A purchasing body for public hospitals needs a laser-guided pallet stacker for its regional stores. Night shifts are hard to staff, and pallets must still move between the goods-in bays and low racking. The truck works by itself in aisles that it shares with people on foot. At any moment a member of staff must be able to take over and drive it, walking beside it. Floors are level, dry concrete.

The contract runs for ten years across many sites. Each site's own fitters will service the trucks with hand tools, so wearing parts must be catalogue items. The pallets and charging stations are already in place.

The maker is a steel fabricator that also assembles trucks. It cannot justify hardened press or moulding tools for this volume, and it has few skilled welders.

| Need | Target or limit |
|---|---|
| Trucks a year | 150 |
| Rated load | 1,400 kg, centred 600 mm from the fork heel |
| Lift | 2,800 mm |
| Full lift, laden | 30 s at most |
| Travel, load low | 1.0 m/s or more, both directions |
| Length × width × height, mast down, driving itself | 2,550 × 1,000 × 2,450 mm at most |
| Mass with battery | 1,500 kg at most |
| Pallet | 1,100 mm square, three runners, no boards across the underside; two openings 250 wide and 100 high, centres 380 apart |
| Charging station | 24 V, 100 A; contacts 112 and 166 mm above the floor, on the truck's left as the driver faces the load |
| Steady power drawn, lifting while driving | 5.8 kW at most |
| Work between charges | 4 h |
| Standard | ISO 3691-4, driverless trucks |

The designer's answer:

Sizes are in mm. "Front" is the driver's end, opposite the forks.

## Carrying 1,400 kg from inside the pallet

1. **Load cases.** The load weighs 1,400 × 9.81 = 13.7 kN. At 600 from the heel it asks 8.2 kN·m, or 4.1 per fork. The worst cases are full lift standing still, travel with the load low, and a person pushing on the hand control.

2. **Support legs under the forks.** A counterbalanced truck with its axle 100 in front of the heel must hold 1,400 × 0.7 = 980 kg·m. At the 1,500 kg limit, with its centre 600 in front of that axle, it gives only 900. Legs outside a 1,100 pallet break the 1,000 width limit. So two legs of 130 × 50 S355 enter the pallet openings, and the forks nest over them. The price is a track of only 380.

3. **Forks as wrapped channels.** Each is 8 mm S355, 180 wide and 60 deep, with two 12 mm stiffeners at the heel. Stress there is 4.12 kN·m / 32,500 mm³ = 127 MPa; the weld toes see more. A heel bar 60 thick joins the forks to the carriage.

4. **Two small wheels per leg.** They are 85 in diameter and sit in rocking bogies, so both stay on the floor. They stand 3 above the underside of the fork's top plate, so each fork has a window over them. Axles pressed into the bogies would make a site swap the whole bogie, so plain 20 g6 axles slide in reamed holes, each held by two set screws. At 4.3 kN a wheel they bend at 38 MPa.

## Reaching 2,800 from a mast that passes doors

5. **Two stages.** The carriage's upper roller sits at 640, so a single-stage mast needs 640 + 2,800 = 3,440 of height. Two stages of 1,400 close to about 2,110. Cylinders push the inner mast, and two leaf chains double the stroke.

6. **Two cylinders, 40 bore.** With the carriage (about 128 kg) doubled by the chains and the inner mast (about 129 kg), they push 2 × 15.0 + 1.3 = 31.3 kN. That is 12.4 MPa under a 15 MPa relief valve. A 30 rod with 1,600 free buckles at 32 kN if pinned, against 15.6 kN carried. Each cylinder has a hose-burst valve.

7. **Rollers 495 apart.** The load acts 687 from the chain line, so each carriage roller takes 13.7 × 687 / (495 × 2) = 9.5 kN from the load alone; its static rating is 55 kN. The channel tracks stay bare, and shims set the side play.

## One wheel that drives and steers

8. **The traction motor stands still.** If it turned with the wheel, its power cables would flex at every turn. It sits on the steering axis above a 28:1 gearbox and a 230 wheel. Rated torque is 5 × 28 × 0.9 = 126 N·m, or about 1,100 N of pull. Rolling at 2 % of 2,650 kg asks 520 N. Speed at 3,000 rpm is 1.29 m/s.

9. **Steering by servo.** Scrubbing the wheel on the spot asks at most 0.7 × 9,000 N × 0.03 m = 190 N·m. The servo gives 1.27 × 35 × 123/20 × 0.85 = 232. A slewing ring carries the gearbox.

10. **Two sprung castors** steady this end. Rigid ones could lift the drive wheel off the floor. The springs leave it an estimated 4 kN of that end's 9 kN, which also limits braking grip; the laden stopping distance must be worked out against the scanner's 3 m.

## Driving itself, and being taken over

11. **A gantry lifts the lidar over the mast.** Its window starts at 2,115, just above the closed mast. Lower down, the mast would always hide the fork side. A raised mast still shadows part of that view.

12. **A long tiller that steers by wire.** A mechanical link would have to be uncoupled in automatic mode. The tiller swivels ±80° and pitches 70°. It allows hand driving only from 10 to 62° of pitch, and a belly switch guards the walker.

13. **Two channels for stopping.** Five stop buttons, the bumper's safety edge and the front scanner drop two main contactors in series, the brake supply and the holding valve. Two of the buttons sit on the mast's sides, 1,250 up, because the gantry's are 400 farther from the forks. Above 400 of lift the truck only creeps at 0.3 m/s.

14. **Battery, cables and hoses.** A 24 V, 270 Ah lithium battery stands low between two walls. Main cables are 70 mm². Hose and mast leads pass under the battery through grommets; the mast buttons' lead passes beside it. The gantry's trunk lead climbs in a conduit. The fork sensors' lead runs over a sheave beside one chain.

15. **Charging strips** are brass, 170 × 35, on an acetal plate. They allow 17 of height error and 85 along the truck. Away from the station, a contactor cuts the plus strip off from the battery.

## Shapes that 150 trucks a year allow

- **Chassis, mast, carriage, gantry:** laser-cut, flame-cut and sawn steel, welded in jigs. Bolt-on frames keep each weldment small.
- **Drive bracket:** its seats are faced after welding, because slewing ring and motors must line up.
- **Pins, stubs, housings:** turned from bar.
- **Ring gear and pinion:** hobbed 42CrMo4; the pinion is to be hardened because its teeth meet six times as often.
- **Hood, cowl, wings, lid:** 3 mm ABS, thermoformed on one-sided moulds, with generous radii.
- **Tiller head shells and dome:** PC-ABS, moulded in aluminium tools without slides. They need exact inside faces, which thermoforming cannot give.
- **Bought:** motors, gearboxes, wheels, castors, bearings, cylinders, pump unit, chains, battery, controllers and sensors.

## Putting it together, and getting back in

1. Weld and paint the frames.
2. Pin the bogies into the legs; bolt on the castors.
3. Lower in the drive unit on its bracket; fit the motors.
4. Bolt on the outer mast and its stop buttons, and stand the cylinders in it.
5. Lower in the inner mast with its carriage; fit the chains.
6. Fit pump, controller plate, battery and mast guard.
7. Bolt on the gantry.
8. Set the tiller bearing on the bench and screw it in from below. Fit wings, cowl, hood, lid and tiller.
9. Fit bumper and scanner; prove the stop circuit.

For service, with the tiller held down, the lid lifts off by hand, and the hood once its screws are out. Sensor leads unplug, and the safety edge pulls off to bare the bumper's screws.

## Check against the brief

| Target | Verdict |
|---|---|
| 150 a year | Tools met: none hardened. The few skilled welders' hours, for through-welded legs and fork heels and the TIG-welded tiller, must be worked out |
| 1,400 kg at 600 | Rollers (9.5 of 55 kN) and cylinder rods (15.6 of 32 kN) met by calculation. Forks reach 127 of S355's 355 MPa, but heel welds, legs and mast must be calculated, then tested; stability needs the wider stance below |
| Lift 2,800 | Met: 2 × 1,400 |
| Full lift in 30 s | Met by calculation: 8.3 l/min moves the forks at 110 mm/s, 25.5 s |
| 1.0 m/s both ways | Front first met, 1.29; **missed** forks first in automatic mode, 0.3 |
| 2,550 × 1,000 × 2,450 | Met: 2,290 × 900 × 2,190 with the tiller upright; lowered for hand driving, it reaches beyond the bumper |
| 1,500 kg | To be weighed; estimate 1,250 to 1,350 |
| Pallet | Met: forks 180 wide, 380 apart, 90 high when lowered |
| Charging station | Place met: strips centred at 112 and 166, on the left; their warming at 100 A is to be tested |
| 5.8 kW | To be tested: estimate 5.7 (pump 3.6, traction 1.9, electronics 0.2), a thin margin; short peaks are higher |
| 4 h between charges | To be tested: 6.5 kWh allows a mean of 1.6 kW |
| Catalogue wearing parts | Met for wheels, bearings, chains and castors; **missed** for charging strips, sheaves and steering gears, which are our own; catalogue contacts, chain rollers, a cable roller for the fork sensors' lead and a toothed slewing ring with pinion must replace them, and the steering torque be recalculated |
| Service with hand tools | Shown for load wheels: with a bogie out of its leg, two set screws free each axle, and the wheel comes out with its bearings. Mast rollers are pressed onto welded stubs; how a site changes them must be worked out |
| ISO 3691-4 | Not met yet: fork-end scanners and a wider stance come first, then the tests |
| Ten years' use | Not shown: weld fatigue, wear of the bare mast tracks and battery ageing must be worked out from the yearly lifts, to be asked of the buyer |
| Staff take over at any moment | Not shown: mode button and tiller are drawn, but changing over on the move and at full lift must be tried |

Weak spots, all still open:

- The narrow track lets the laden truck tip sideways at an estimated 0.07 g at full height. It therefore needs a level floor and the creep limit. Two support rollers beside the mast foot, just clear of the floor, must widen its stance; they cost ground clearance, and a bump under one must not lift the drive wheel, the only one with a brake.
- The fork end has no scanner. This causes the missed speed. Safety scanners must watch it, both empty and, as the pallet is wider than the truck, under a raised load; this also frees the 1.0 m/s.
- Laden fork tips sag by an estimated 32 at full height. The computer corrects the set height from a pressure sensor, but cannot level the forks: their slope must be checked against the 40 of height they have to spare in a racked pallet.

The model that follows still lacks these changes. Next:

1. Calculate the wider stance and the rollers' gap, and prove them on a tilt table and over floor joints; release waits for this.
2. Find the travel height at which the scanners see under a load; release waits for this too.
3. Draw in the bought wearing parts before the series; a prototype can go ahead.

design.py (build123d, millimetres) builds the pieces and their assembly, and ends with product, the parts list, where each made piece names the folder of its shop programs. Its other words: bodies: what moves as one, the first standing still; joins: how the copies of a body hold; joints: a tree, each at 0 in the pose drawn; stops: copies that meet at the end of a range; loops: pins that close a linkage; couples: gears, screws, belts and cables; rolls: how it runs on the floor; springs: their two ends; cables: drawn only; order: each copy with the way it comes from, and how far; show: about six seconds of the product at work; along: threaded on before the wire is fixed; carries: the load of its use; yearly: how many are made in a year; spec: the ratings, loads, sizes and flows of such a product; drives: what moves each axis; tools: tool points with their payload. Part 1 of 6:

FILE: design.py
"""Laser-guided pallet stacker: 1400 kg, two-stage mast, 2800 lift. x = 0 is the fork heel, +x runs to the tiller."""

import functools
import math

from build123d import *


FORE, AFT, FAR, NEAR, UP, DOWN = (Vector(v) for v in ((1, 0, 0), (-1, 0, 0), (0, 1, 0), (0, -1, 0), (0, 0, 1), (0, 0, -1)))
SIDES = (-1, 1)

# Chassis
GROUND, HALF, BODY_TOP = 30, 400, 880
SIDE_X, SIDE_T = (170, 600), 10
INSIDE = HALF - SIDE_T
RAIL_T, RAIL_TOPS, RAIL_ROUND, RAIL_CHAMFER = 20, (894, 917, 928), 10, 2
REAR_WALL_X, BULKHEAD_X = (215, 230), (447, 462)
FLOOR_Z, FLOOR_HALF = (140, 152), 330
BEAM_X, BEAM_HALF, BEAM_TOP = (75, 215), 365, 80
LASHING_AT = (127, 48)  # an M12 thread in each end of the beam, for a lashing eye
SKIRT_HALF, SKIRT_NOSE, SKIRT_TOP, SKIRT_T, SKIRT_R = 377, 895, 290, 8, 110
SKIRT_CREST = [(255, SKIRT_TOP), (120, 336, 80)]  # y, z, radius
SKIRT_CORNER = (SKIRT_NOSE - SKIRT_T - SKIRT_R, SKIRT_HALF - SKIRT_T - SKIRT_R)
SKIRT_HOLE_ANGLE, SKIRT_HOLE_Z, SKIRT_HOLE_D = 58, 110, 14
NOSE_PORTS, PORT_D = ((60, 55), (0, 98), (0, 170)), 25  # y, z of the leads from bumper, scanner and camera
PLUG_WAY_D = 16  # an M12 plug passes
DUCT_Z, DUCT_D, DUCT_Y = 120, 30, (-165, 165)  # hose and mast leads pass under the battery
CHARGER_DUCTS, BATTERY_WINDOW_AT, BATTERY_WINDOW = ((-348, 277), (-348, 237)), (150, 841), (120, 42)  # through the bulkhead
BUTTON_DUCTS = ((365, 760), (365, 841))  # y, z in rear wall and bulkhead: the mast buttons' lead passes beside the battery
GROMMET_LIP, GROMMET_LIP_T, GROMMET_GRIP = 3, 2, 0.7
HOOD_BAR_X, HOOD_BAR_T = (560, 660), 10
WING_LUG_T, WING_BLOCK_X, WING_BLOCK_Z = 20, (638, 750), (78, 218)

# Legs, load wheels and castors
LEG_Y, LEG_W, LEG_TIP, LEG_NOSE = 190, 130, -800, 25
BOGIE_X, BOGIE_Z, BOGIE_PITCH, BOGIE_T, AXLE_D = -655, 55, 110, 8, 20
BOGIE_WINDOW, BOGIE_WINDOW_R, BOGIE_SHIM_T = (210, 96), 12, 1.5  # the shims are chosen at fitting
BOGIE_BUSH_D, BOGIE_BUSH_L = 23, 10
LOAD_WHEEL_D, LOAD_WHEEL_W, LOAD_BEARING, AXLE_WASHER_T = 85, 70, (20, 47, 14), 3
AXLE_SPOT = (5.5, 0.5)  # diameter and depth: the set screws' burrs stay below the axle's surface, so it slides out
BOGIE_INSIDE = LOAD_WHEEL_W / 2 + AXLE_WASHER_T
LEG_CHEEK_Y = (LEG_W + BOGIE_WINDOW[1]) / 4
CASTOR_AT, CASTOR_D, CASTOR_W, CASTOR_TRAIL, CASTOR_SHELF_Z = (695, 262), 125, 50, 35, (185, 197)
CASTOR_PLATE, CASTOR_HOLES = (110, 140, 8), [(x, y) for x in (-40, 40) for y in (-52.5, 52.5)]  # the catalogue hole pattern 105 x 80
CASTOR_PIVOT_X, CASTOR_SWING, CASTOR_ARM_Z = -55, 2.5, (45, 80)  # the wheel gives 4 upward, so the truck leans 1 degree at most before it stands on the stop
CASTOR_SPRING, CASTOR_COILS, CASTOR_SPRING_Y, CASTOR_SPRING_Z = (24, 38), 8, 53, (74, 140)  # 78 free: 2.0 kN on the wheel as it stands, 2.4 kN at the stop
CASTOR_SPRING_L = CASTOR_SPRING_Z[1] - CASTOR_SPRING_Z[0]

# Drive unit
DRIVE_X, WHEEL_D, WHEEL_W, WHEEL_PCD = 635, 230, 75, 80
HELICAL_RATIO, BEVEL_RATIO, LAYSHAFT_Y = 4, 7, 62.5
GEARBOX_TOP, MODULE, RING_TEETH, PINION_TEETH, BACKLASH = 268, 2, 123, 20, 0.15
RING_W, RING_WEB, RING_BORE, PINION_W, PINION_BORE, PINION_KEY = 22, 10, 160, 24, 16, (5, 10.3)
PINION_Z = GEARBOX_TOP + 2  # its teeth pass over the layshaft's boss
STEER_OFFSET = MODULE * (RING_TEETH + PINION_TEETH) / 2
SLEW_D, SLEW_SPLIT, SLEW_H, SLEW_STEP, SLEW_PCD = (60, 210), 150, 25, 5, (116, 187)
SLEW_Z = GEARBOX_TOP + RING_WEB
SHELF_Z = (SLEW_Z + SLEW_STEP + SLEW_H, SLEW_Z + SLEW_STEP + SLEW_H + 20)  # the seats of slewing ring and motors, faced after welding
SHELF_T, SEAT_MARGIN, SEAT_CORNER = 25, 2, 12
SHELF_PLATE = ((sum(SHELF_Z) - SHELF_T) / 2, (sum(SHELF_Z) + SHELF_T) / 2)
BRACKET_HALF, BRACKET_T, BRACKET_TOP, SHELF_FRONT, GUSSET_T, GUSSET_Y = 200, 15, 500, 730, 10, 178
BRACKET_HOLES = [(y, z) for y in (-140, 0, 140) for z in (365, 470)]
MOTOR_D, MOTOR_H, MOTOR_FLANGE, MOTOR_PILOT, MOTOR_HOLE_PITCH, MOTOR_SHAFT = 150, 162, 160, 80, 132, 18
BRAKE_D, BRAKE_H, BRAKE_PCD, ENCODER_PCD = 128, 40, 112, 60
SERVO_FLANGE, SERVO_PILOT, SERVO_HOLE_PITCH, FLANGE_T = 80, 50, 64, 12
COUPLING_D, COUPLING_Z, SHAFT_GAP, THRUST_PLATE_T = 48, (278, 320), 6, 2  # the motor shaft ends 3.8 over the plate
COUPLING_HUB, INPUT_BEARING = (34, 10), (40, 256, 266)  # diameter and bare length; diameter, from and to
COUPLING_SCREW_AT = (-COUPLING_HUB[0] / 2, 0, COUPLING_Z[0] + COUPLING_HUB[1] / 2)
ZERO_SWITCH_Y, ZERO_SWITCH_L = -113, 34  # set by its lock nut to 1.2 over the flat head of a bolt on the ring gear

# Mast
MAST_X, MAST_HALF, MAST_TOP, FOOT_TOP = 130, 350, 2080, 100
CHANNEL_W, CHANNEL_H, CHANNEL_WALL = 110, 50, 16  # section
MAST_FACE = MAST_X + CHANNEL_W / 2
STROKE = 1400  # of the cylinders and of the carriage in the inner mast
# The rolled track is 78 +-0.5, straightened after welding and left bare: the rollers have 0.5 to 1.5 of play in it
ROLLER_D, ROLLER_W, ROLLER_BORE, ROLLER_PLAY = 77, 30, 45, 0.5
ROLLER = (ROLLER_BORE, ROLLER_D, ROLLER_W)
ROLLER_Z = (145, 640)  # on inner mast and carriage; the rated load puts 9.8 kN on each, 600 MPa on its track
ROLLER_SET = 0.4  # the carriage's rollers are set toward the flanges that they bear on, so the forks stay level
CARRIAGE_ROLLERS = [(MAST_X - s * ROLLER_SET, z) for s, z in zip(SIDES, ROLLER_Z)]
SIDE_ROLLER_D, SIDE_ROLLER_W, SIDE_ROLLER_PIN, SIDE_ROLLER_PROUD = 26, 20, 10, 2  # in each roller's hub; it runs on the channel's web
ROLLER_SHIM_T = 0.5  # chosen at fitting to set the play
STUB_COLLAR, STUB_SPIGOT, STUB_RECESS, STUB_SEAT = (55, 8), (25, 12), (37, 24), 27  # diameter, length
ROLLER_SEAT = STUB_COLLAR[1] + ROLLER_SHIM_T
MAST_STEP = CHANNEL_WALL + ROLLER_PLAY + SIDE_ROLLER_PROUD + ROLLER_W + ROLLER_SEAT
INNER_HALF, CARRIAGE_HALF = MAST_HALF - MAST_STEP, MAST_HALF - 2 * MAST_STEP
WEB_Y = MAST_HALF - CHANNEL_WALL / 2
INNER_FOOT, HEAD_T, INNER_TIE_Z, INNER_TIE_T = 104, 20, (170, 250), 10
MID_TIE_X, MID_TIE_Z, MID_TIE_HALF = 195, (785, 875), 386
TIE_X, TOP_TIE_Z, TOP_TIE_T = 193, (MAST_TOP - 230, MAST_TOP - 110), 20
CHEEK_REAR, CHEEK_FOOT, CHEEK_T = 70, 1395, 10
MID_TIE_HOLES = [(s * 368, z) for s in SIDES for z in (807, 853)]
FOOT_HOLES = [(x, s * y) for x, y in ((98, 165), (194, 222)) for s in SIDES]
MAST_HOLE_D, MAST_WASHER = 17.5, (13, 30, 6)  # the M12 bolts float 2.75 each way, for the scatter of two weldments
RAM_AT, BARREL_D, BORE_D, RAM_ROD_D, BARREL_TOP = (142, 165), 50, 40, 30, TOP_TIE_Z[0] + 30
CROSS_HOSE, CROSS_HOSE_R = ((35, 30), (0, 90), (0, RAM_AT[1] - 30)), 100  # half the bow between the cylinders: a hose shortens under pressure
ANCHOR_SHELF_Z, ANCHOR_SHELF_HOLES = (TOP_TIE_Z[0] - 20, TOP_TIE_Z[0]), (-115, -40, 40, 115)
U_BOLT_Z, U_BOLT_SPAN = TOP_TIE_Z[0] + 13, 58
SHEAVE_AT, SHEAVE_W, SHEAVE_D, SHEAVE_BEARING, SHEAVE_GAP = (130, 100, MAST_TOP - 57), 36, 96, (25, 62, 25.4), 40.6
CHAIN_R, CHAIN_Y, CHAIN_T, LEAD_Y, LUG_T = 43, 95, 12, 111, 12
GUARD_X, GUARD_T, GUARD_HALF, GUARD_Z, GUARD_SPACER_D = 214, 4, MAST_HALF + 5, (895, MAST_TOP - 10), 14
GUARD_SLEEVE_D, GUARD_HOLE_D, GUARD_WINDOW_D = 9, 10, 20
GUARD_HOLES = [(s * WEB_Y, 925 + 185 * k) for s in SIDES for k in (0, 1, 2, 3, 4, 6)]
MAGNET_Z, MAGNET_Y, MAGNET_T, MAGNET_GAP = 210, (200, 290), 6, 5
MAGNET_HOLES = [(y, MAGNET_Z) for y in (208, 226)]
MAST_SWITCH_Z, MAST_SWITCH_PITCH, MAST_SWITCH_T = (MAGNET_Z, MAGNET_Z + STROKE - 10), 24, 12
MAST_BUTTON_Z, MAST_BUTTON_PITCH, MAST_BUTTON_CASE = 1250, 84, (64, 44)  # width and depth of the button's own case
CREEP_LIFT, TRAVEL_SWITCH_GAP, TRAVEL_SWITCH_Y = 400, 4, (262, 296)  # fork lift above which the truck only creeps
TRAVEL_SWITCH_Z, TRAVEL_SWITCH_H = INNER_FOOT + CREEP_LIFT / 2, 40  # the inner channel's foot leaves the switch at that lift
WIRE_X, WIRE_BOX_HOLES = 92, [(103, s * 45) for s in SIDES]

# Carriage and forks
APRON_T, APRON_TOP, APRON_HALF = 25, 295, 290
HEEL_T, HEEL_TOP, HEEL_HALF = 60, 128, 310
HEEL_RIB_Y, HEEL_RIB_TOP = 272, 270
RUNNER_T, RUNNER_FRONT, ANCHOR_BAR_Z, ANCHOR_BAR_FRONT = 20, 170, (230, 250), 104
RUNNER_TOP = MAST_TOP - STROKE
FORK_L, FORK_W, FORK_TOP, FORK_T, FORK_R = 1150, 180, 90, 8, 12  # for a pallet with three runners
NOSE_L, NOSE_T, NOSE_TIP, NOSE_RAMP = 130, 40, (35, 25), (36, 15)  # half width and radius of the tip; length and angle of its ramps
NOSE_X = NOSE_L - FORK_L
TONGUE_L, TONGUE_HALF, SIGHT_D, SIGHT_Z = 90, (60, 24), 12, 71  # the fork's top runs on into the nose, over the tip sensor
STIFFENER_L, STIFFENER_T, STIFFENER_TOP = 540, 12, 68
TIP_SENSOR_X, TIP_SENSOR_PITCH, FORK_LEAD_AT = -1075, 30, (68, 118, 74)
HEEL_SWITCH_Y, HEEL_SWITCH_Z, HEEL_SWITCH_THREAD = 62, 112, 20
JUNCTION_X, JUNCTION_PITCH = 52, 96

# Covers
COVER_T, TRIM = 3, 0.1
WING_X, WING_Z, WING_RIM, WING_ROUND, WING_CORNER = (606, 792), (78, 929), 379, 40, 55
WING_SWEEP, WING_BEVEL = (440, 1100), (20, 15)  # height and radius of the front curve; width and angle of the rear bevel
WING_HOLES = ((652, 758), (657, 197))
HANGER_X, HANGER_TOP, HANGER_T = (664, 740), 165, 4
HANGER_HOLES = [(x, z) for x in (677, 727) for z in (93, 145)]
HOOD_REAR, HOOD_FOOT, HOOD_LEVELS = 603, 312, (880, 820, 760, 690, 620)
# y, top, shoulder x, front x at each level, x behind the cowl; z and x of the cowl's rim, x of its foot
HOOD_ROWS = [
    (0, 967, 690, (712, 728, 736, 737, 737), 737, 346, 883, 885),
    (45, 967, 690, (713, 729, 737, 738, 738), 738, 346, 883, 885),
    (85, 966, 694, (726, 744, 752, 754, 754), 752, 350, 882, 885),
    (115, 965, 714, (758, 784, 798, 802, 800), 790, 357, 881, 885),
    (150, 963, 720, (760, 786, 801, 807, 806), 800, 367, 878, 885),
    (200, 958, 714, (751, 777, 794, 803, 807), 804, 383, 871, 885),
    (255, 952, 705, (739, 765, 783, 797, 805), 806, 405, 858, 885),
    (305, 945, 695, (727, 752, 771, 788, 800), 804, 428, 838, 884),
    (342, 938, 686, (715, 740, 760, 778, 792), 797, 444, 820, 861),
    (364, 931, 678, (706, 730, 750, 769, 783), 788, 450, 806, 829),
    (377, 924, 671, (697, 721, 740, 759, 773), 778, 452, 792, 804),
    (396, 908, 653, (675, 699, 718, 737, 751), 756, 452, 762, 774),
]
COWL_OPENING, COWL_THROAT, COWL_GAP = 136, 60, 1.5  # the cowl is parted from the hood
COWL_SCREWS, COWL_POST, COWL_SEAT_Z = [(862, s * 60, SKIRT_TOP) for s in SIDES], 50, 348.2
SADDLE_SIZE, SADDLE_SLOT, SADDLE_FLOOR = (8, 16, 12), 2.6, 3  # rubber channels that grip the feet of hood and cowl
COVER_SEAT_Y, COVER_SEAT_T, COVER_SEAT_Z = 240, 8, (262, 330)
SADDLES = [(803.7, HOOD_FOOT), (SKIRT_NOSE - SKIRT_T - SADDLE_SIZE[0] / 2, SKIRT_TOP + TRIM)]  # x and z of the two feet there
POCKET_AT, POCKET_SIZE, POCKET_LEAN = (747, -215, 825), (102, 70), (0.2, -0.38)
KEY_SWITCH_AT, HOOD_SCREW_AT, HOOD_POST_TOP = (200, 830), (635, 40), 956
LID_X, LID_HALF, LID_NOTCH = (223, 600), 376, 26
PULL_X, PULL_SIZE, PULL_R, PULL_DEPTH, PULL_LIP = 412, (50, 110), 12, 30, 14  # a pocket for four fingers, with a lip to lift by
LID_ROWS = ((230, 889, 899), (250, 892, 904), (330, 903, 921), (420, 912, 937), (510, 919, 952), (600, 925, 966),
            (630, 927, 970))  # x, z at the edge, z at the crown

# Gantry
GANTRY_X, UPRIGHT_W, UPRIGHT_T, UPRIGHT_R, UPRIGHT_FOOT = 529, 120, 12, 20, 495
SHOULDER_Z, SHOULDER_ANGLE = 1620, 50
POST_HALF, POST_TOP, CAP_T, LIDAR_HOLE_PITCH, BEACON_Z, ANTENNA_Y = 70, 2010, 10, 92, 1830, 200
NECK_Z = SHOULDER_Z + (HALF + UPRIGHT_T - POST_HALF) / math.tan(math.radians(SHOULDER_ANGLE))
GANTRY_HOLES = [(x, 512 + 100 * k) for x in (-41, 41) for k in range(3)]
ARCH_FOOT, ARCH_HALF, ARCH_TOP, ARCH_R, SKIN_T = 1130, 350, 1268, 50, 4
GANTRY_BACK, GANTRY_FACE = GANTRY_X - UPRIGHT_W / 2, GANTRY_X + UPRIGHT_W / 2 + SKIN_T
SIDE_BUTTON_Z, BUTTON_HOLE = 1421, 22.5  # the hole of IEC 60947 22 mm controls
BUTTON_WALL, BUTTON_WINDOW_D, BUTTON_THREAD = 3, 54, 14  # they clamp 1 to 6: each upright has a thin plate, with room behind for nut and contact block
CONDUIT_AT, CONDUIT_D = (520, 366), 20
PANEL_OUTLINE = ((245, 1274, 40), (313, 1340, 60), (313, 1622, 60), (230, 1708, 40))
PANEL_DEPTH, PANEL_T, PANEL_LIP = 30, 3, 3
PANEL_FACE = GANTRY_FACE + PANEL_DEPTH + PANEL_T
PANEL_HOLES = [(s * y, z) for s in SIDES for y, z in ((225, 1305), (210, 1675))]
SCREEN_Z, SCREEN_SIZE, SCREEN_WINDOW, SCREEN_STUDS = 1525, (204, 152), (176, 124), (190, 138)
STOP_AT, SPEAKER_AT, BUTTONS_AT = (-160, 1590), (200, 1535), [(y, 1352) for y in (-85, 0, 85)]
COMPUTER_AT, COMPUTER_PITCH, SWITCH_AT, SWITCH_PITCH = (0, 1500), 170, (-220, 1500), 120

# Bumper, low sensors and charging contacts
BUMPER_Z, BUMPER_CENTRE, BAND_T, EDGE_W, DECK_T = (35, 75), 690, 6, 44, 5
BAND_HOLES_X = (285, 395, 545)
EDGE_RAIL_T, EDGE_RAIL_H, EDGE_RAIL_ANGLES = 6, (19, 25), (-60, -20, 20, 60)  # the rubber clips over this T-rail
DECK_RIB_Y, DECK_RIB_L, DECK_RIB_T, DECK_RIB_GAP = 150, 145, 10, 0.5  # a foot on the deck presses it onto them
SHIELD_Z, SHIELD_DIP, SHIELD_WRAP, SHIELD_HOLES = (77, 283), (190, 246), 40, [(s * 200, 110) for s in SIDES]
VISOR_Z, VISOR_ANGLE, VISOR_NECK, VISOR_HALF, VISOR_X, VISOR_HOLES = 218, 33, 70, 220, (942, 1005, 1028), [(s * 45, 234) for s in SIDES]
CAMERA_ALONG, CAMERA_SIZE, CAMERA_PITCH, CAMERA_LEAD = 95, (96, 70, 14), 50, 36
SCANNER_X, SCANNER_PITCH = 952, 100
CHARGER_X, CHARGER_Z, CHARGER_T, CHARGER_HOLE = (174, 512), (77, 205), 10, (488, 130)
STRIP_X, STRIP_Z, STRIP_SIZE = 267, (112, 166), (170, 35, 8)
STRIP_SCREW_X, STRIP_STUD_X = (-75, 75), 55  # from the strip's middle
CHARGER_SINK = 3  # air between the plate's screws and the live strips
# A copper sleeve passes freely through the plate: strip, sleeve and lug are clamped metal on metal, under a spring washer
STRIP_SLEEVE_D, STRIP_SLEEVE_L, STRIP_LUG_T, STRIP_LUG_L, STRIP_WASHER_T = 18, 30, 3, 40, 2

# Tiller
TILLER_X, PIVOT_Z, TILLER_DROP = 810, 405, 70
TILLER_SWING, STEERING_LOCK = 80, 90  # it steers by wire, 9 to 8: at full lock arm and hands stay clear of hood and gantry
DOME_R, DOME_T, DOME_SLOT = 65, 3.5, 66
TILLER_SHELF_T, HOUSING_D, HOUSING_Z, HOUSING_FLANGE, HOUSING_PCD = 15, 73, (245, 325), (97, 10), 86
TILLER_BEARING, SPINDLE_BORE, SPINDLE_FOOT, SPINDLE_COLLAR, SPINDLE_SPIGOT = (35, 55, 14), 20, 226, 41, 30  # a plug passes beside a lead
SPINDLE_TAIL, SENSOR_RING, LOCK_NUT = 25, (33, 6), (50, 9)
FRICTION_BORE, FRICTION_T, WAVE_SPRING_H = 61.5, 3, 6  # 170 N between two linings hold the swivel with 2 N m
DISC_Z, DISC_R, STOP_T, SENSOR_PCD = (335, 345), (44, 61.9), 20, 64
PIVOT_D, PIVOT_BUSH_D, YOKE_T, ARM_CHEEK_T = 16, 20, 12, 6
PIVOT_BUSH_L, PIVOT_FLANGE, PIVOT_PLAY = 12, (24, 2), 0.3  # the bushes' flanges keep the arm in the middle
SPRING_CRANK, SPRING_PIN_D, SPRING_PIN_HOLE, SPRING_TOP, SPRING_STROKE = 47, 8, 7.97, 200, 60
STOP_PIN_D, STOP_PIN_HOLE = 10, 9.97  # the spring's lower pin
VANE_R, RIM_END, TILLER_SWITCH_H, TILLER_SWITCH_SEAT, NECK_BLOCK = (26, 52), -52, 38, 18, (34.8, 12, 40)
SENSED_AT, SENSED_GAP, DRIVING_PITCH = (45, -139), 1.5, (10, 62)  # radius and angle at which the switch faces the cheek's vane
ARM_OFFSET, ARM_SECTION, ARM_WALL, ARM_ROUND, ARM_Z = 50, (40, 50), 2.5, 12, (55, 545)  # from the pivot
YOKE_Y = ARM_SECTION[1] / 2 - PIVOT_PLAY - PIVOT_FLANGE[1] - YOKE_T
SPRING_FOOT = (SPRING_CRANK * math.cos(math.radians(TILLER_DROP / 2)), -SPRING_CRANK * math.sin(math.radians(TILLER_DROP / 2)))
# z, rear x, front x, half width, all from the pivot
NECK_ROWS = [(495, 26, 74, 29), (525, 22, 75, 32), (555, 9, 73, 44), (585, -10, 61, 72), (615, -26, 41, 114), (645, -36, 19, 146), (670, -35, 12, 152),
             (690, -28, 5, 144)]
SPINE_ROWS = [(645, -31, 10, 40), (680, -43, 8, 46), (715, -48, 11, 52), (750, -48, 17, 55), (785, -43, 22, 55), (810, -35, 19, 51), (828, -26, 11, 43)]
HEAD_ROOFS, HEAD_WALL, PARTING_Z, DRAFT = (685, 824), 3, (525, 655), 1
GRIP_X, GRIP_Z, GRIP_R, GRIP_D, GRIP_WALL, GRIP_Y, GRIP_ENDS = -10, 657, 66, 28, 5, 152, (108, 32)
NECK_SCREW_Z, BUTTERFLY_Z, GRIP_CORE, BOSS_FLOOR, HEAD_RIB_Z = (512, 532), 745, 3.3, 2.5, (720.7, 762, 807.3)
PAD_FRONT, PAD_Z, PAD_REAR, PAD_W, PAD_R, PAD_ROUND = 42, (798, 838), -22, 96, 24, 8  # the belly pad leads the head by 14 or more wherever the truck drives
PAD_INSIDE = [(28, PAD_Z[0]), (28, 815), (20, 829), (PAD_REAR, 829)]  # room for its 6 of travel; it trips at 3
PLUNGER_SIZE, PLUNGER_Z, PLUNGER_SCREWS, PAD_SEAT = (30, 14), (-24, 12), ((-8, 0), (8, 0)), 18  # from the centre of the pad's round
HEAD_BUTTONS, HEAD_BUTTON_D, HEAD_BUTTON_L = ((-13, 742), (13, 742), (0, 782)), 18, 22  # y, z of lift, lower and horn

# Pump, battery and electrics
PUMP_AT, PUMP_Z, PUMP_HOLES = (545, -295), (420, 500), [(y, z) for y in (-372, -218) for z in (438, 482)]
BATTERY_SIZE, BATTERY_X = (212, 624, 627), 338.5  # DIN tray for 12 two-plate cells
BATTERY_TOP, CLAMP_Y, CLAMP_T, CLAMP_HOLES = FLOOR_Z[1] + BATTERY_SIZE[2], 270, 4, (35, 39)
RACK_Y, RACK_Z, RACK_T = (-205, 376), (510, 810), 6
RACK_FACE = BULKHEAD_X[1] + RACK_T
RACK_HOLES = [(y, z) for y in (-190, 362) for z in (525, 680)]
CONTROLLER_AT, CONTROLLER_PITCH = (-80, 600), (164, 134)
UPPER_ROW, LOWER_ROW, FOOT_T, THICK_FOOT_T = 750, 600, 5, 6
CONTACTOR_Y, CONTACTOR_PITCH = (-160, -80, 0), 84  # second main, first main, charging
MODULES = {"Control fuses": (41, UPPER_ROW, 96), "Fuse holder": (75, UPPER_ROW, 96), "Battery plug": (150, UPPER_ROW, 96),
           "Safety controller": (255, UPPER_ROW, 100), "Horn": (345, UPPER_ROW, 70),
           "Steering drive": (80, LOWER_ROW, 134), "Converter": (175, LOWER_ROW, 134)}  # y, z, pitch of the two screws
PUMP_MODULES = {"Pump controller": (-297, 822, 140), "Pump fuse": (-130, 845, 96)}  # they lie on their sides, on the bulkhead
MAIN_CABLE_D, SENSOR_PLUG, SOCKET_PITCH = 14, (15, 30), 35  # 70 mm2; an M12 plug, and room for fingers round it
TERMINALS_AT, TERMINAL_W, TERMINAL_PITCH, TERMINAL_DEPTH = ((295, 400), (220, 1500)), 120, 120, 45  # on the bulkhead, in the gantry
BOARD_PLUGS = {"supply": (-30, -26), "valve": (-6, -26), "beacon": (12, -26), "horn": (30, -26), "inputs": (0, 28)}
BOARD_AT, BOARD_SIZE, BOARD_HOLES, BOARD_T, BOARD_LIFT, BOARD_SOCKET_H = (295, LOWER_ROW), (100, 80), (90, 70), 1.6, 8, 7

# Fasteners
PITCH = {3: 0.5, 4: 0.7, 5: 0.8, 6: 1, 8: 1.25, 10: 1.5, 12: 1.75, 16: 2, 20: 2.5}
CLEAR = {3: 3.4, 4: 4.5, 5: 5.5, 6: 6.6, 8: 9, 10: 11, 12: 13.5, 16: 17.5}
KEY = {3: 2.5, 4: 3, 5: 4, 6: 5, 8: 6, 10: 8, 12: 10}
CAP_HEAD = {3: 5.5, 4: 7, 5: 8.5, 6: 10, 8: 13, 10: 16, 12: 18}
BUTTON_HEAD = {4: 7.6, 5: 9.5, 6: 10.5, 8: 14, 10: 17.5}
HEXAGON = {3: (5.5, 2, 2.4), 4: (7, 2.8, 3.2), 5: (8, 3.5, 4.7), 6: (10, 4, 5.2), 8: (13, 5.3, 6.8), 10: (16, 6.4, 8.4), 12: (18, 7.5, 10.8),
           16: (24, 10, 14.8)}  # across flats, head, nut
SUNK_HEAD, RING_NUT_H, DRILL_POINT = 2.24, 6, 118
K5, N7 = 0.005, 0.007  # the interference of bearing seats, on the radius
G6 = 0.007  # the play of the load wheels' axles, on the radius


# Planes, sketches and features that the pieces share

def across(x):
    """Sketch in (y, z)."""
    return Plane((x, 0, 0), x_dir=FAR, z_dir=FORE)


def along(y):
    """Sketch in (x, z)."""
    return Plane((0, y, 0), x_dir=FORE, z_dir=NEAR)


def level(z):
    """Sketch in (x, y)."""
    return Plane.XY.offset(z)


def facing(point, way):
    """A place whose z points along way; its x runs along the truck, or across it if way does."""
    way = Vector(way).normalized()
    lead = FAR if abs(way.X) > 0.7 else FORE
    return Plane(point, x_dir=lead - way * lead.dot(way), z_dir=way).location


def polar(r, degrees):
    return r * math.cos(math.radians(degrees)), r * math.sin(math.radians(degrees))


def circle_of(count, pcd, start=0.0):
    return [polar(pcd / 2, start + 360 * k / count) for k in range(count)]


def corners(u, v):
    return [(a * u / 2, b * v / 2) for a in SIDES for b in SIDES]


def pair(at, pitch):
    """Two screws, one above the other."""
    return [(at[0], at[1] + s * pitch / 2) for s in SIDES]


def at_x(x, points):
    return [(x, y, z) for y, z in points]


def at_y(y, points):
    return [(x, y, z) for x, z in points]


def at_z(z, points, about=(0, 0)):
    return [(about[0] + x, about[1] + y, z) for x, y in points]


def both_sides(points):
    """A half outline and its mirror image in the first coordinate."""
    return [*points, *[(-p[0], *p[1:]) for p in reversed(points)]]


def both_flanks(points):
    """A half outline and its mirror image in the second coordinate."""
    return [*points, *[(p[0], -p[1], *p[2:]) for p in reversed(points)]]


def outline(plane, points):
    """A closed sketch through (u, v), or (u, v, radius) at a round corner."""
    with BuildSketch(plane) as sketch:
        Polygon(*[p[:2] for p in points], align=None)
        for p in points:
            if len(p) > 2 and p[2]:
                fillet(sketch.vertices().sort_by_distance((p[0], p[1], 0))[0], p[2])
    return sketch.sketch


def oblong(plane, us, vs, r=0):
    return outline(plane, [(us[0], vs[0], r), (us[1], vs[0], r), (us[1], vs[1], r), (us[0], vs[1], r)])


def shifted(points, by):
    """An open line of points, moved to its left."""
    points = [Vector(p) for p in points]
    lefts = [UP.cross(b - a).normalized() for a, b in zip(points, points[1:])]
    moves = [lefts[0], *((a + b) / (1 + a.dot(b)) for a, b in zip(lefts, lefts[1:])), lefts[-1]]
    return [((p + m * by).X, (p + m * by).Y) for p, m in zip(points, moves)]


def folded(plane, points, t, r):
    """The section of a bent sheet that lies left of the points, with inside radius r."""
    turns = [0, *(math.copysign(1, (Vector(b) - Vector(a)).cross(Vector(c) - Vector(b)).Z) for a, b, c in zip(points, points[1:], points[2:])), 0]
    right = [(*p, {0: 0, 1: r + t, -1: r}[k]) for p, k in zip(points, turns)]
    left = [(*p, {0: 0, 1: r, -1: r + t}[k]) for p, k in zip(shifted(points, t), turns)]
    return outline(plane, right + left[::-1])


def block(xs, ys, zs, r=0, mode=Mode.ADD):
    extrude(oblong(level(zs[0]), xs, ys, r), zs[1] - zs[0], dir=UP, mode=mode)


def span(width, middle=0.0):
    return middle - width / 2, middle + width / 2


def bosses(d, places, way, length, mode=Mode.ADD):
    with Locations(*[facing(p, way) for p in places]):
        Cylinder(d / 2, length, align=(Align.CENTER, Align.CENTER, Align.MIN), mode=mode)


def holes(d, places, way, depth):
    bosses(d, places, way, depth, Mode.SUBTRACT)


def tapped(d, places, way, depth):
    """Blind threads, with the core drilled three pitches deeper."""
    holes(d, places, way, depth)
    holes(d - PITCH[d], places, way, depth + 3 * PITCH[d])


def sunk(d, places, way, depth, below=0):
    """Clearance holes with the countersink of ISO 10642, for a head that lies so far below the face."""
    with Locations(*[facing(p, -way) for p in places]):
        CounterSinkHole(CLEAR[d] / 2, SUNK_HEAD * d / 2 + below, depth, 90)


def turned(profile, place=Location(), mode=Mode.ADD):
    """A profile of (r, z), revolved about the z of place."""
    plane = Plane(place)
    revolve(outline(Plane(plane.origin, x_dir=plane.x_dir, z_dir=-plane.y_dir), profile), Axis(plane.origin, plane.z_dir), mode=mode)


def hexagon(af, z0, z1, mode=Mode.ADD):
    extrude(outline(level(z0), circle_of(6, af / math.cos(math.pi / 6))), z1 - z0, dir=UP, mode=mode)


def ring_profile(bore, outside, z0, z1, edge=0.0):
    r, big = bore / 2, outside / 2
    if not edge:
        return [(r, z0), (big, z0), (big, z1), (r, z1)]
    return [(r, z0), (big - edge, z0), (big, z0 + edge), (big, z1 - edge), (big - edge, z1), (r, z1)]


def gear_sketch(teeth, z):
    """Involute teeth of 20 degrees, one of them on +x."""
    pitch = MODULE * teeth / 2
    base, root, tip = pitch * math.cos(math.radians(20)), pitch - 1.25 * MODULE, pitch + MODULE

    def involute(r):
        angle = math.acos(min(base / r, 1))
        return math.tan(angle) - angle

    def half(r):
        return math.degrees((math.pi * MODULE / 2 - BACKLASH) / (2 * pitch) + involute(pitch) - involute(r))

    low = max(base, root + 0.3 * MODULE)
    flank = [(r, half(r)) for r in (low, pitch, tip)]
    foot = half(low) + math.degrees(0.22 * MODULE / root)
    with BuildSketch(level(z)) as sketch:
        with BuildLine():
            for k in range(teeth):
                a = 360 * k / teeth
                rise, fall = [polar(r, a - h) for r, h in flank], [polar(r, a + h) for r, h in flank[::-1]]
                ThreePointArc(*rise)
                ThreePointArc(rise[-1], polar(tip, a), fall[0])
                ThreePointArc(*fall)
                b = a + 360 / teeth
                Polyline(fall[-1], polar(root + 0.15 * MODULE, a + half(low) + 0.2 * (foot - half(low))), polar(root, a + foot), polar(root, b - foot),
                         polar(root + 0.15 * MODULE, b - half(low) - 0.2 * (foot - half(low))), polar(low, b - half(low)))
        make_face()
    return sketch.sketch


def blend(points, steps):
    """Points on the cubic B-spline of a control polygon."""
    p = [points[0] * 2 - points[1], *points, points[-1] * 2 - points[-2]]
    spots = [(i, k / steps) for i in range(len(p) - 3) for k in range(steps)] + [(len(p) - 4, 1)]
    return [(p[i] * (1 - t) ** 3 + p[i + 1] * (3 * t ** 3 - 6 * t * t + 4) + p[i + 2] * (3 * (t + t * t - t ** 3) + 1) + p[i + 3] * t ** 3) / 6
            for i, t in spots]


def smooth_net(rows, steps_across, steps_along):
    columns = [blend(list(c), steps_across) for c in zip(*rows)]
    return [blend(list(r), steps_along) for r in zip(*columns)]


def lofted_face(net):
    return Shell.make_loft([Wire([Edge.make_spline(row, parameters=list(range(len(row))))]) for row in net]).face()


def wall_behind(face, outward):
    return Solid.thicken(face, -math.copysign(COVER_T, face.normal_at(0.5, 0.5).dot(outward)))


def mirrored(piece):
    with BuildPart() as p:
        add(piece)
        mirror(about=Plane.XZ, mode=Mode.REPLACE)
    return p.part


# Chassis: a weldment, its plates drawn about the truck's datum

def make_side_plate(side):
    y = side * (HALF - SIDE_T / 2) - SIDE_T / 2
    with BuildPart() as p:
        extrude(oblong(along(y), SIDE_X, (GROUND, BODY_TOP)), SIDE_T, dir=FAR)
        holes(10, [(GANTRY_X + x, y, z) for x, z in GANTRY_HOLES], FAR, SIDE_T)
        holes(8, [(x, y, sum(BUMPER_Z) / 2) for x in BAND_HOLES_X], FAR, SIDE_T)
        if side < 0:
            holes(6, at_y(y, [CHARGER_HOLE, *[(STRIP_X, z) for z in STRIP_Z]]), FAR, SIDE_T)
            holes(32, [(STRIP_X + STRIP_STUD_X, y, z) for z in STRIP_Z], FAR, SIDE_T)  # air round the live studs
    return p.part


def make_near_side_plate():
    return make_side_plate(-1)


def make_far_side_plate():
    return make_side_plate(1)


def rail_sketch():
    with BuildSketch(along(HALF - RAIL_T)) as sketch:
        with BuildLine():
            Polyline((SIDE_X[0], RAIL_TOPS[0]), (SIDE_X[0], BODY_TOP), (SIDE_X[1], BODY_TOP), (SIDE_X[1], RAIL_TOPS[2]))
            ThreePointArc(*zip((SIDE_X[0], sum(SIDE_X) / 2, SIDE_X[1]), RAIL_TOPS))
        make_face()
    return sketch.sketch


def make_far_top_rail():
    with BuildPart() as p:
        extrude(rail_sketch(), RAIL_T, dir=FAR)
        fillet(p.faces().sort_by(Axis.Y)[-1].edges().filter_by(GeomType.CIRCLE), RAIL_ROUND)
        chamfer(p.edges().filter_by(Axis.X).group_by(Axis.Z)[0].sort_by(Axis.Y)[-1], RAIL_CHAMFER)
    return p.part


def make_near_top_rail():
    return mirrored(make_far_top_rail())


def make_rear_wall():
    x, t = REAR_WALL_X[0], REAR_WALL_X[1] - REAR_WALL_X[0]
    with BuildPart() as p:
        extrude(oblong(across(x), span(2 * INSIDE), (GROUND, BODY_TOP)), t, dir=FORE)
        holes(12, at_x(x, MID_TIE_HOLES), FORE, t)
        holes(DUCT_D, [(x, y, DUCT_Z) for y in DUCT_Y] + [(x, *BUTTON_DUCTS[0])], FORE, t)
    return p.part


PUMP_MODULE_HOLES = [(y + s * pitch / 2, z) for y, z, pitch in PUMP_MODULES.values() for s in SIDES]


def make_bulkhead():
    x, t = BULKHEAD_X[0], BULKHEAD_X[1] - BULKHEAD_X[0]
    with BuildPart() as p:
        extrude(oblong(across(x), span(2 * INSIDE), (GROUND, BODY_TOP)), t, dir=FORE)
        extrude(oblong(across(x), *map(span, BATTERY_WINDOW, BATTERY_WINDOW_AT), DUCT_D / 2), t, dir=FORE, mode=Mode.SUBTRACT)
        holes(DUCT_D, at_x(x, [*[(y, DUCT_Z) for y in DUCT_Y], *CHARGER_DUCTS, BUTTON_DUCTS[1]]), FORE, t)
        holes(12, at_x(x, BRACKET_HOLES), FORE, t)
        holes(10, at_x(x, PUMP_HOLES), FORE, t)
        holes(5, at_x(x, PUMP_MODULE_HOLES), FORE, t)
        holes(4, at_x(x, pair(TERMINALS_AT[0], TERMINAL_PITCH)), FORE, t)
        holes(8, at_x(x, RACK_HOLES + [(s * CLAMP_Y, BATTERY_TOP + CLAMP_HOLES[1]) for s in SIDES]), FORE, t)
    return p.part


def make_battery_floor():
    with BuildPart() as p:
        block((REAR_WALL_X[1], BULKHEAD_X[0]), span(2 * FLOOR_HALF), FLOOR_Z)
    return p.part


def make_base_beam():
    with BuildPart() as p:
        block(BEAM_X, span(2 * BEAM_HALF), (GROUND, BEAM_TOP))
        tapped(12, at_z(BEAM_TOP, FOOT_HOLES), DOWN, 24)
        for s in SIDES:
            tapped(12, at_y(s * BEAM_HALF, [LASHING_AT]), FAR * -s, 24)
    return p.part


def leg_sketch():
    tip, half = LEG_TIP - BOGIE_X, LEG_W / 2
    return outline(level(GROUND), [(BEAM_X[0] - BOGIE_X, -half), (BEAM_X[0] - BOGIE_X, half), (tip + LEG_NOSE, half), (tip, half - LEG_NOSE),
                                   (tip, LEG_NOSE - half), (tip + LEG_NOSE, -half)])


def make_leg():
    with BuildPart() as p:
        extrude(leg_sketch(), BEAM_TOP - GROUND, dir=UP)
        block(span(BOGIE_WINDOW[0]), span(BOGIE_WINDOW[1]), (GROUND, BEAM_TOP), BOGIE_WINDOW_R, Mode.SUBTRACT)
        holes(AXLE_D, [(0, -LEG_W / 2, BOGIE_Z)], FAR, LEG_W)
        holes(8, [(0, s * LEG_CHEEK_Y, BEAM_TOP) for s in SIDES], DOWN, BEAM_TOP - BOGIE_Z)
    return p.part


def make_leg_tail():
    """Carries a leg's moment on from the rear wall to the bulkhead"""
    with BuildPart() as p:
        block((REAR_WALL_X[1], BULKHEAD_X[0]), span(LEG_W), (GROUND, BEAM_TOP))
    return p.part


def make_skirt():
    plan = [(BULKHEAD_X[1], -SKIRT_HALF), (SKIRT_NOSE, -SKIRT_HALF), (SKIRT_NOSE, SKIRT_HALF), (BULKHEAD_X[1], SKIRT_HALF)]
    with BuildPart() as p:
        extrude(folded(level(GROUND), plan, SKIRT_T, SKIRT_R), SKIRT_TOP - GROUND, dir=UP)
        extrude(outline(across(SKIRT_NOSE), both_sides(SKIRT_CREST)), SKIRT_T, dir=AFT)
        holes(PORT_D, at_x(SKIRT_NOSE, NOSE_PORTS[:1]), AFT, SKIRT_T)
        holes(PORT_D + 2 * GROMMET_LIP, at_x(SKIRT_NOSE, NOSE_PORTS[1:]), AFT, SKIRT_T)
        holes(6, at_x(SKIRT_NOSE, SHIELD_HOLES + VISOR_HOLES), AFT, SKIRT_T)
        for s in SIDES:
            out = Vector(*polar(1, s * SKIRT_HOLE_ANGLE), 0)
            holes(SKIRT_HOLE_D, [Vector(SKIRT_CORNER[0], s * SKIRT_CORNER[1], SKIRT_HOLE_Z) + out * (SKIRT_R + SKIRT_T)], -out, SKIRT_T + 1)
    return p.part


def make_castor_shelf():
    """About the castor's axis; the skirt is on its +y edge."""
    t = CASTOR_SHELF_Z[1] - CASTOR_SHELF_Z[0]
    with BuildPart() as p:
        block((BULKHEAD_X[1] - CASTOR_AT[0], SKIRT_CORNER[0] - CASTOR_AT[0]), (-CASTOR_PLATE[1] / 2, SKIRT_HALF - SKIRT_T - CASTOR_AT[1]), span(t))
        holes(10, at_z(-t / 2, CASTOR_HOLES), UP, t)
    return p.part


def make_tiller_shelf():
    z = SKIRT_TOP - TILLER_SHELF_T
    with BuildPart() as p:
        extrude(outline(level(z), [(-47, -60, 10), (SKIRT_NOSE - SKIRT_T - TILLER_X, -100), (SKIRT_NOSE - SKIRT_T - TILLER_X, 100), (-47, 60, 10)]),
                TILLER_SHELF_T, dir=UP)
        holes(HOUSING_D + 0.4, [(0, 0, z)], UP, TILLER_SHELF_T)
        holes(CLEAR[6], at_z(z, circle_of(4, HOUSING_PCD, 45)), UP, TILLER_SHELF_T)
        holes(6, [(x - TILLER_X, y, z) for x, y, _ in COWL_SCREWS], UP, TILLER_SHELF_T)
    return p.part


def make_stop_block():
    """Its tooth reaches up into the dome and ends the tiller's swivel."""
    root, tooth, shoulder = HOUSING_FLANGE[0] / 2 + 1.5, DISC_R[1] - 2, DISC_Z[0] - 7
    with BuildPart() as p:
        extrude(outline(along(-STOP_T / 2), [(root, SKIRT_TOP), (70, SKIRT_TOP), (67, shoulder - 4), (tooth, shoulder + 2), (tooth, DISC_Z[1] - 1),
                                             (root, DISC_Z[1] - 1)]), STOP_T, dir=FAR)
    return p.part


def make_deck_rib():
    top, tip = BUMPER_Z[1] - DECK_T - DECK_RIB_GAP, SKIRT_NOSE + DECK_RIB_L
    with BuildPart() as p:
        extrude(outline(along(-DECK_RIB_T / 2), [(SKIRT_NOSE, GROUND), (tip, top - 20), (tip, top, 8), (SKIRT_NOSE, top)]), DECK_RIB_T, dir=FAR)
    return p.part


def make_hood_bar():
    half = [(HOOD_BAR_X[0], INSIDE), (SIDE_X[1], INSIDE), (SIDE_X[1], 300), (HOOD_BAR_X[1], 100)]
    with BuildPart() as p:
        extrude(outline(level(BODY_TOP), half + [(x, -y) for x, y in half[::-1]]), HOOD_BAR_T, dir=DOWN)
    return p.part


def make_hood_post():
    with BuildPart() as p:
        bosses(20, [(0, 0, 0)], UP, HOOD_POST_TOP - BODY_TOP)
        tapped(6, [(0, 0, HOOD_POST_TOP - BODY_TOP)], DOWN, 14)
    return p.part


def make_cover_seat():
    """Welded inside the skirt. Its horns lead the hood's foot into the rear saddle; the cowl's saddle lies against the skirt."""
    (low, top), (wide, _, high), wall = COVER_SEAT_Z, SADDLE_SIZE, SKIRT_NOSE - SKIRT_T
    (rear, front), lip = span(wide, SADDLES[0][0]), wall - wide
    hood, cowl = (z - SADDLE_FLOOR for _, z in SADDLES)
    with BuildPart() as p:
        extrude(outline(along(-COVER_SEAT_T / 2), [(wall, low), (wall, cowl), (lip, cowl), (lip, cowl + high - 2), (front + 14, cowl + high - 2, 8),
                                                   (front + 14, top, 2), (front + 6, top), (front, hood + high), (front, hood), (rear, hood),
                                                   (rear, hood + high), (rear - 6, top), (rear - 14, top, 2), (rear - 14, cowl - 6, 10), (wall - 30, low)]),
                COVER_SEAT_T, dir=FAR)
    return p.part


def make_cover_saddle():
    (wide, long, high), slot = SADDLE_SIZE, SADDLE_SLOT / 2
    top = high - SADDLE_FLOOR
    with BuildPart() as p:
        extrude(outline(along(-long / 2), both_sides([(wide / 2, -SADDLE_FLOOR), (wide / 2, top), (slot + 1.5, top), (slot, top - 2.5), (slot, 0)])), long, dir=FAR)
    return p.part


def make_wing_lug():
    """About the wing's upper screw, on the wing's inside."""
    step, rear = INSIDE - (HALF - COVER_T), HOOD_BAR_X[0] - WING_HOLES[0][0]
    with BuildPart() as p:
        extrude(outline(level(-WING_LUG_T / 2), [(rear, step), (-18, step), (-18, 0), (16, 0), (16, -30), (rear, -30)]), WING_LUG_T, dir=UP)
        holes(8, [(0, 0, 0)], NEAR, 30)
    return p.part


def make_wing_block():
    t = HALF - COVER_T - SKIRT_HALF
    with BuildPart() as p:
        extrude(oblong(along(-t / 2), WING_BLOCK_X, WING_BLOCK_Z, 8), t, dir=FAR)
        holes(8, at_y(-t / 2, [WING_HOLES[1], *HANGER_HOLES]), FAR, t)
    return p.part


# Covers, thermoformed

def wing_body(inset):
    """The far wing's shape before trimming, inset from its outside."""
    (knee, radius), (bevel, angle) = WING_SWEEP, WING_BEVEL
    front, top, rear = WING_X[1] - inset, WING_Z[1] - inset, WING_X[0] - 80
    lean = math.degrees(math.asin((top - knee) / (radius - inset)))
    arc = [(WING_X[1] - radius + x, knee + z) for x, z in (polar(radius - inset, a) for a in (0, lean / 2, lean))]
    with BuildPart() as p:
        with BuildSketch(along(HALF - inset)) as sketch:
            with BuildLine():
                Polyline(arc[-1], (rear, top), (rear, 0), (front, 0), arc[0])
                ThreePointArc(*arc)
            make_face()
            fillet(sketch.vertices().sort_by_distance((*arc[-1], 0))[0], WING_CORNER - inset)
        extrude(amount=WING_ROUND + 5, dir=NEAR)
        fillet([e for e in p.faces().sort_by(Axis.Y)[-1].edges() if e.center().X > rear + 1 and e.center().Z > 1], WING_ROUND - inset)
        split(bisect_by=Plane((WING_X[0] + bevel, HALF, 0), z_dir=(*polar(1, 90 + angle), 0)).offset(-inset), keep=Keep.BOTTOM)
    return p.part


def make_far_wing():
    with BuildPart() as p:
        add(wing_body(0))
        add(wing_body(COVER_T), mode=Mode.SUBTRACT)
        block((WING_X[0], WING_X[1] + 10), (WING_RIM, HALF + 10), (WING_Z[0], WING_Z[1] + 10), mode=Mode.INTERSECT)
        holes(CLEAR[8], at_y(HALF, [*WING_HOLES, *HANGER_HOLES]), NEAR, COVER_T)
    return p.part


def make_near_wing():
    return mirrored(make_far_wing())


def hood_profile(y, top, shoulder, fronts, back, *cowl):
    line = [(HOOD_REAR - 25, top + 1), ((HOOD_REAR + shoulder) / 2, top - 3), (shoulder, top - 9), *zip(fronts, HOOD_LEVELS), ((fronts[-1] + back) / 2, 550),
            (back, 460), (back, 360), (back, SKIRT_TOP - 25)]
    return [Vector(x, y, z) for x, z in line]


def cowl_profile(y, top, shoulder, fronts, back, rim_z, rim, foot):
    line = [(700, rim_z + 9), (rim - 50, rim_z + 3), (rim - 16, rim_z), (rim - 1, rim_z - 2), (rim + 0.2 * (foot - rim), rim_z - 22), (foot, SKIRT_TOP + 10),
            (foot + 2, SKIRT_TOP - 25)]
    return [Vector(x, y, z) for x, z in line]


def hood_net(profile, *steps):
    return smooth_net([profile(-r[0], *r[1:]) for r in HOOD_ROWS[:0:-1]] + [profile(*r) for r in HOOD_ROWS], *steps)


def pocketed(p):
    """Draws a point of the hood in toward the flat floor of the instrument pocket."""
    dy, dz = p.Y - POCKET_AT[1], p.Z - POCKET_AT[2]
    t = min(max((1.1 - math.hypot(dy / POCKET_SIZE[0], dz / POCKET_SIZE[1])) / 0.38, 0), 1)
    floor = POCKET_AT[0] + POCKET_LEAN[0] * dy + POCKET_LEAN[1] * dz
    return p + FORE * ((floor - p.X) * t * t * (3 - 2 * t))

@functools.cache
def hood_face():
    return lofted_face([[pocketed(p) for p in row] for row in hood_net(hood_profile, 4, 4)])


@functools.cache
def cowl_face():
    return lofted_face(hood_net(cowl_profile, 4, 3))


def on_hood(start, way):
    """Where a line from outside meets the hood, and the normal there."""
    point, normal = hood_face().find_intersection_points(Axis(start, way))[0]
    return point, normal * -math.copysign(1, normal.dot(way))


def hood_seats():
    """Gauge and key switch."""
    return [on_hood((SKIRT_NOSE, *at), AFT) for at in (POCKET_AT[1:], KEY_SWITCH_AT)]


def make_hood():
    with BuildPart() as p:
        add(wall_behind(hood_face(), FORE))
        block((HOOD_REAR, SKIRT_NOSE + 10), span(2 * SKIRT_HALF), (HOOD_FOOT, 1000), mode=Mode.INTERSECT)
        holes(CLEAR[6], [(HOOD_SCREW_AT[0], s * HOOD_SCREW_AT[1], HOOD_POST_TOP) for s in SIDES], UP, 15)
        for point, normal in hood_seats():
            holes(BUTTON_HOLE, [point + normal * 3], -normal, 10)
    return p.part


def cowl_edge(inset=0.0, steps=4):
    """The cowl's rear edge, seen from above: just clear of the hood."""
    return shifted([(row[-1].X, row[-1].Y) for row in hood_net(hood_profile, steps, 1)], inset - COWL_GAP)


def make_cowl():
    edge = cowl_edge()
    with BuildPart() as p:
        with BuildSketch(level(SKIRT_TOP + TRIM)):
            with BuildLine():
                Spline(*edge)
                Polyline(edge[0], (1000, edge[0][1]), (1000, edge[-1][1]), edge[-1])
            make_face()
            add(oblong(Plane.XY, (HOOD_REAR, SKIRT_NOSE), span(2 * SKIRT_HALF)), mode=Mode.INTERSECT)
            add(oblong(Plane.XY, (HOOD_REAR, TILLER_X), span(COWL_THROAT)), mode=Mode.SUBTRACT)
            with Locations((TILLER_X, 0)):
                Circle(COWL_OPENING / 2, mode=Mode.SUBTRACT)
        extrude(amount=200, dir=UP)
        add(wall_behind(cowl_face(), UP + FORE), mode=Mode.INTERSECT)
        holes(CLEAR[6], COWL_SCREWS, UP, 100)
    return p.part


@functools.cache
def lid_face():
    def row(x, edge, crown):
        half = [(LID_HALF + 2, BODY_TOP - 25), (LID_HALF, BODY_TOP - 5), (LID_HALF - 2, edge - 2),
                *[(y, crown - (crown - edge) * (y / LID_HALF) ** 2) for y in (LID_HALF - 16, 280, 140)]]
        return [Vector(x, y, min(z, max(edge, crown))) for y, z in [*half, (0, crown), *[(-y, z) for y, z in half[::-1]]]]

    rows = [row(*r) for r in LID_ROWS]
    rear = [[Vector(LID_X[0] - back, p.Y * width, BODY_TOP - 25 + (p.Z - BODY_TOP + 25) * height) for p in rows[0]] for back, width,
            height in ((1.5, 0.92, 0.2), (0, 0.96, 0.7))]
    return lofted_face(smooth_net(rear + rows, 3, 3))


def lid_notch():
    x, y = CONDUIT_AT
    return outline(level(BODY_TOP), [(x - LID_NOTCH / 2, HALF), (x - LID_NOTCH / 2, y - LID_NOTCH / 2, 10), (x + LID_NOTCH / 2, y - LID_NOTCH / 2, 10),
                                     (x + LID_NOTCH / 2, HALF)])


def lid_window():
    return oblong(level(BODY_TOP), span(PULL_SIZE[0], PULL_X), span(PULL_SIZE[1]), PULL_R)


def lid_seat():
    point, normal = lid_face().find_intersection_points(Axis((PULL_X, 0, BODY_TOP), UP))[0]
    return facing(point, normal * math.copysign(1, normal.Z))


def make_lid_pull():
    """A pocket with a flange over the lid and a barb under it."""
    (deep, wide), t, wall = PULL_SIZE, GROMMET_LIP_T, 3
    with BuildPart() as p:
        for grow, zs in ((2 * GROMMET_LIP, (0, t)), (GROMMET_GRIP / 2, (-COVER_T - 1, 0)), (GROMMET_LIP / 2, (-COVER_T - 1 - t, -COVER_T - 1)),
                         (-1, (-PULL_DEPTH, 0))):
            block(span(deep + 2 * grow), span(wide + 2 * grow), zs, PULL_R + grow)
        block(span(deep - 2 * wall), span(wide - 2 * wall), (wall - PULL_DEPTH, -wall), PULL_R - wall, Mode.SUBTRACT)
        block((wall - deep / 2, deep / 2 - wall - PULL_LIP), span(wide - 2 * wall), (-wall, t), PULL_R - wall, Mode.SUBTRACT)
    return p.part


def make_battery_lid():
    with BuildPart() as p:
        add(wall_behind(lid_face(), UP))
        block((SIDE_X[0], LID_X[1]), span(2 * HALF), (BODY_TOP + TRIM, 1000), mode=Mode.INTERSECT)
        extrude(lid_notch(), 80, dir=UP, mode=Mode.SUBTRACT)
        extrude(lid_window(), 80, dir=UP, mode=Mode.SUBTRACT)
    return p.part


# Gantry: a weldment

UPRIGHT_LINE = [(HALF + UPRIGHT_T, UPRIGHT_FOOT), (HALF + UPRIGHT_T, SHOULDER_Z), (POST_HALF, NECK_Z), (POST_HALF, POST_TOP)]
ANTENNA_AT = Vector(0, ANTENNA_Y, NECK_Z - (ANTENNA_Y - POST_HALF) / math.tan(math.radians(SHOULDER_ANGLE)))
ANTENNA_WAY = Vector(0, *polar(1, SHOULDER_ANGLE))


def make_upright():
    with BuildPart() as p:
        extrude(folded(across(-UPRIGHT_W / 2), UPRIGHT_LINE, UPRIGHT_T, UPRIGHT_R), UPRIGHT_W, dir=FORE)
        fillet(p.edges().filter_by(Axis.Y).group_by(Axis.Z)[0], 8)
        holes(CLEAR[10], at_y(HALF, GANTRY_HOLES), FAR, UPRIGHT_T)
        holes(BUTTON_WINDOW_D, [(0, HALF, SIDE_BUTTON_Z)], FAR, UPRIGHT_T)
        holes(12, [ANTENNA_AT], -ANTENNA_WAY, UPRIGHT_T)
    return p.part


def make_button_plate():
    """Welded into the upright's window and ground flush; the stop guard covers the seam."""
    return make_ring(BUTTON_HOLE, BUTTON_WINDOW_D - 0.2, BUTTON_WALL)


def gantry_skin(x):
    """Face and back lie on the uprights' edges, set in for the weld."""
    inset = 4
    _, shoulder, neck, top = shifted(UPRIGHT_LINE, inset)
    half = [(ARCH_HALF, ARCH_TOP, ARCH_R), (ARCH_HALF, ARCH_FOOT), (shoulder[0], ARCH_FOOT), (*shoulder, UPRIGHT_R + UPRIGHT_T - inset),
            (*neck, UPRIGHT_R + inset), top]
    return outline(across(x), both_sides(half))


def make_gantry_face():
    with BuildPart() as p:
        extrude(gantry_skin(GANTRY_FACE), SKIN_T, dir=AFT)
        extrude(outline(across(GANTRY_FACE), both_sides([(190, 1322, 15), (298, 1370, 15), (298, 1615, 15), (180, 1655, 15)])), SKIN_T, dir=AFT,
                mode=Mode.SUBTRACT)
        holes(4, at_x(GANTRY_FACE, PANEL_HOLES + [(s * 36, BEACON_Z) for s in SIDES]), AFT, SKIN_T)
        holes(PLUG_WAY_D, [(GANTRY_FACE, 0, BEACON_Z)], AFT, SKIN_T)
    return p.part


GANTRY_MODULE_HOLES = pair(COMPUTER_AT, COMPUTER_PITCH) + pair(SWITCH_AT, SWITCH_PITCH) + pair(TERMINALS_AT[1], TERMINAL_PITCH)


def make_gantry_back():
    with BuildPart() as p:
        extrude(gantry_skin(GANTRY_BACK), SKIN_T, dir=AFT)
        holes(4, at_x(GANTRY_BACK, GANTRY_MODULE_HOLES), AFT, SKIN_T)
    return p.part


def make_gantry_arch():
    line = [(-ARCH_HALF, ARCH_FOOT), (-ARCH_HALF, ARCH_TOP), (ARCH_HALF, ARCH_TOP), (ARCH_HALF, ARCH_FOOT)]
    with BuildPart() as p:
        extrude(folded(across(GANTRY_BACK), line, SKIN_T, ARCH_R), UPRIGHT_W, dir=FORE)
    return p.part


def make_panel_rim():
    """A strip rolled into a frame, with its seam at the bottom."""
    with BuildPart() as p:
        with BuildSketch(across(GANTRY_FACE)):
            add(outline(Plane.XY, both_sides(PANEL_OUTLINE)))
            add(offset(outline(Plane.XY, both_sides(PANEL_OUTLINE)), -SKIN_T, mode=Mode.PRIVATE), mode=Mode.SUBTRACT)
            with Locations((0, PANEL_OUTLINE[0][1])):
                Rectangle(0.5, 4 * SKIN_T, mode=Mode.SUBTRACT)
        extrude(amount=PANEL_DEPTH)
    return p.part


def make_control_panel():
    with BuildPart() as p:
        with BuildSketch(across(PANEL_FACE - PANEL_T)):
            add(outline(Plane.XY, both_sides(PANEL_OUTLINE)))
            offset(amount=PANEL_LIP)
            with Locations((0, SCREEN_Z)):
                RectangleRounded(*SCREEN_WINDOW, 3, mode=Mode.SUBTRACT)
        extrude(amount=PANEL_T)
        holes(BUTTON_HOLE, at_x(PANEL_FACE, [STOP_AT, SPEAKER_AT, *BUTTONS_AT]), AFT, PANEL_T)
        holes(CLEAR[4], at_x(PANEL_FACE, PANEL_HOLES + [(y, SCREEN_Z + z) for y, z in corners(*SCREEN_STUDS)]), AFT, PANEL_T)
    return p.part


def make_gantry_cap():
    with BuildPart() as p:
        block(span(UPRIGHT_W + 22), span(2 * POST_HALF + 16), (0, CAP_T), 10)
        holes(30, [(0, 0, 0)], UP, CAP_T)
        holes(6, at_z(0, corners(LIDAR_HOLE_PITCH, LIDAR_HOLE_PITCH)), UP, CAP_T)
    return p.part
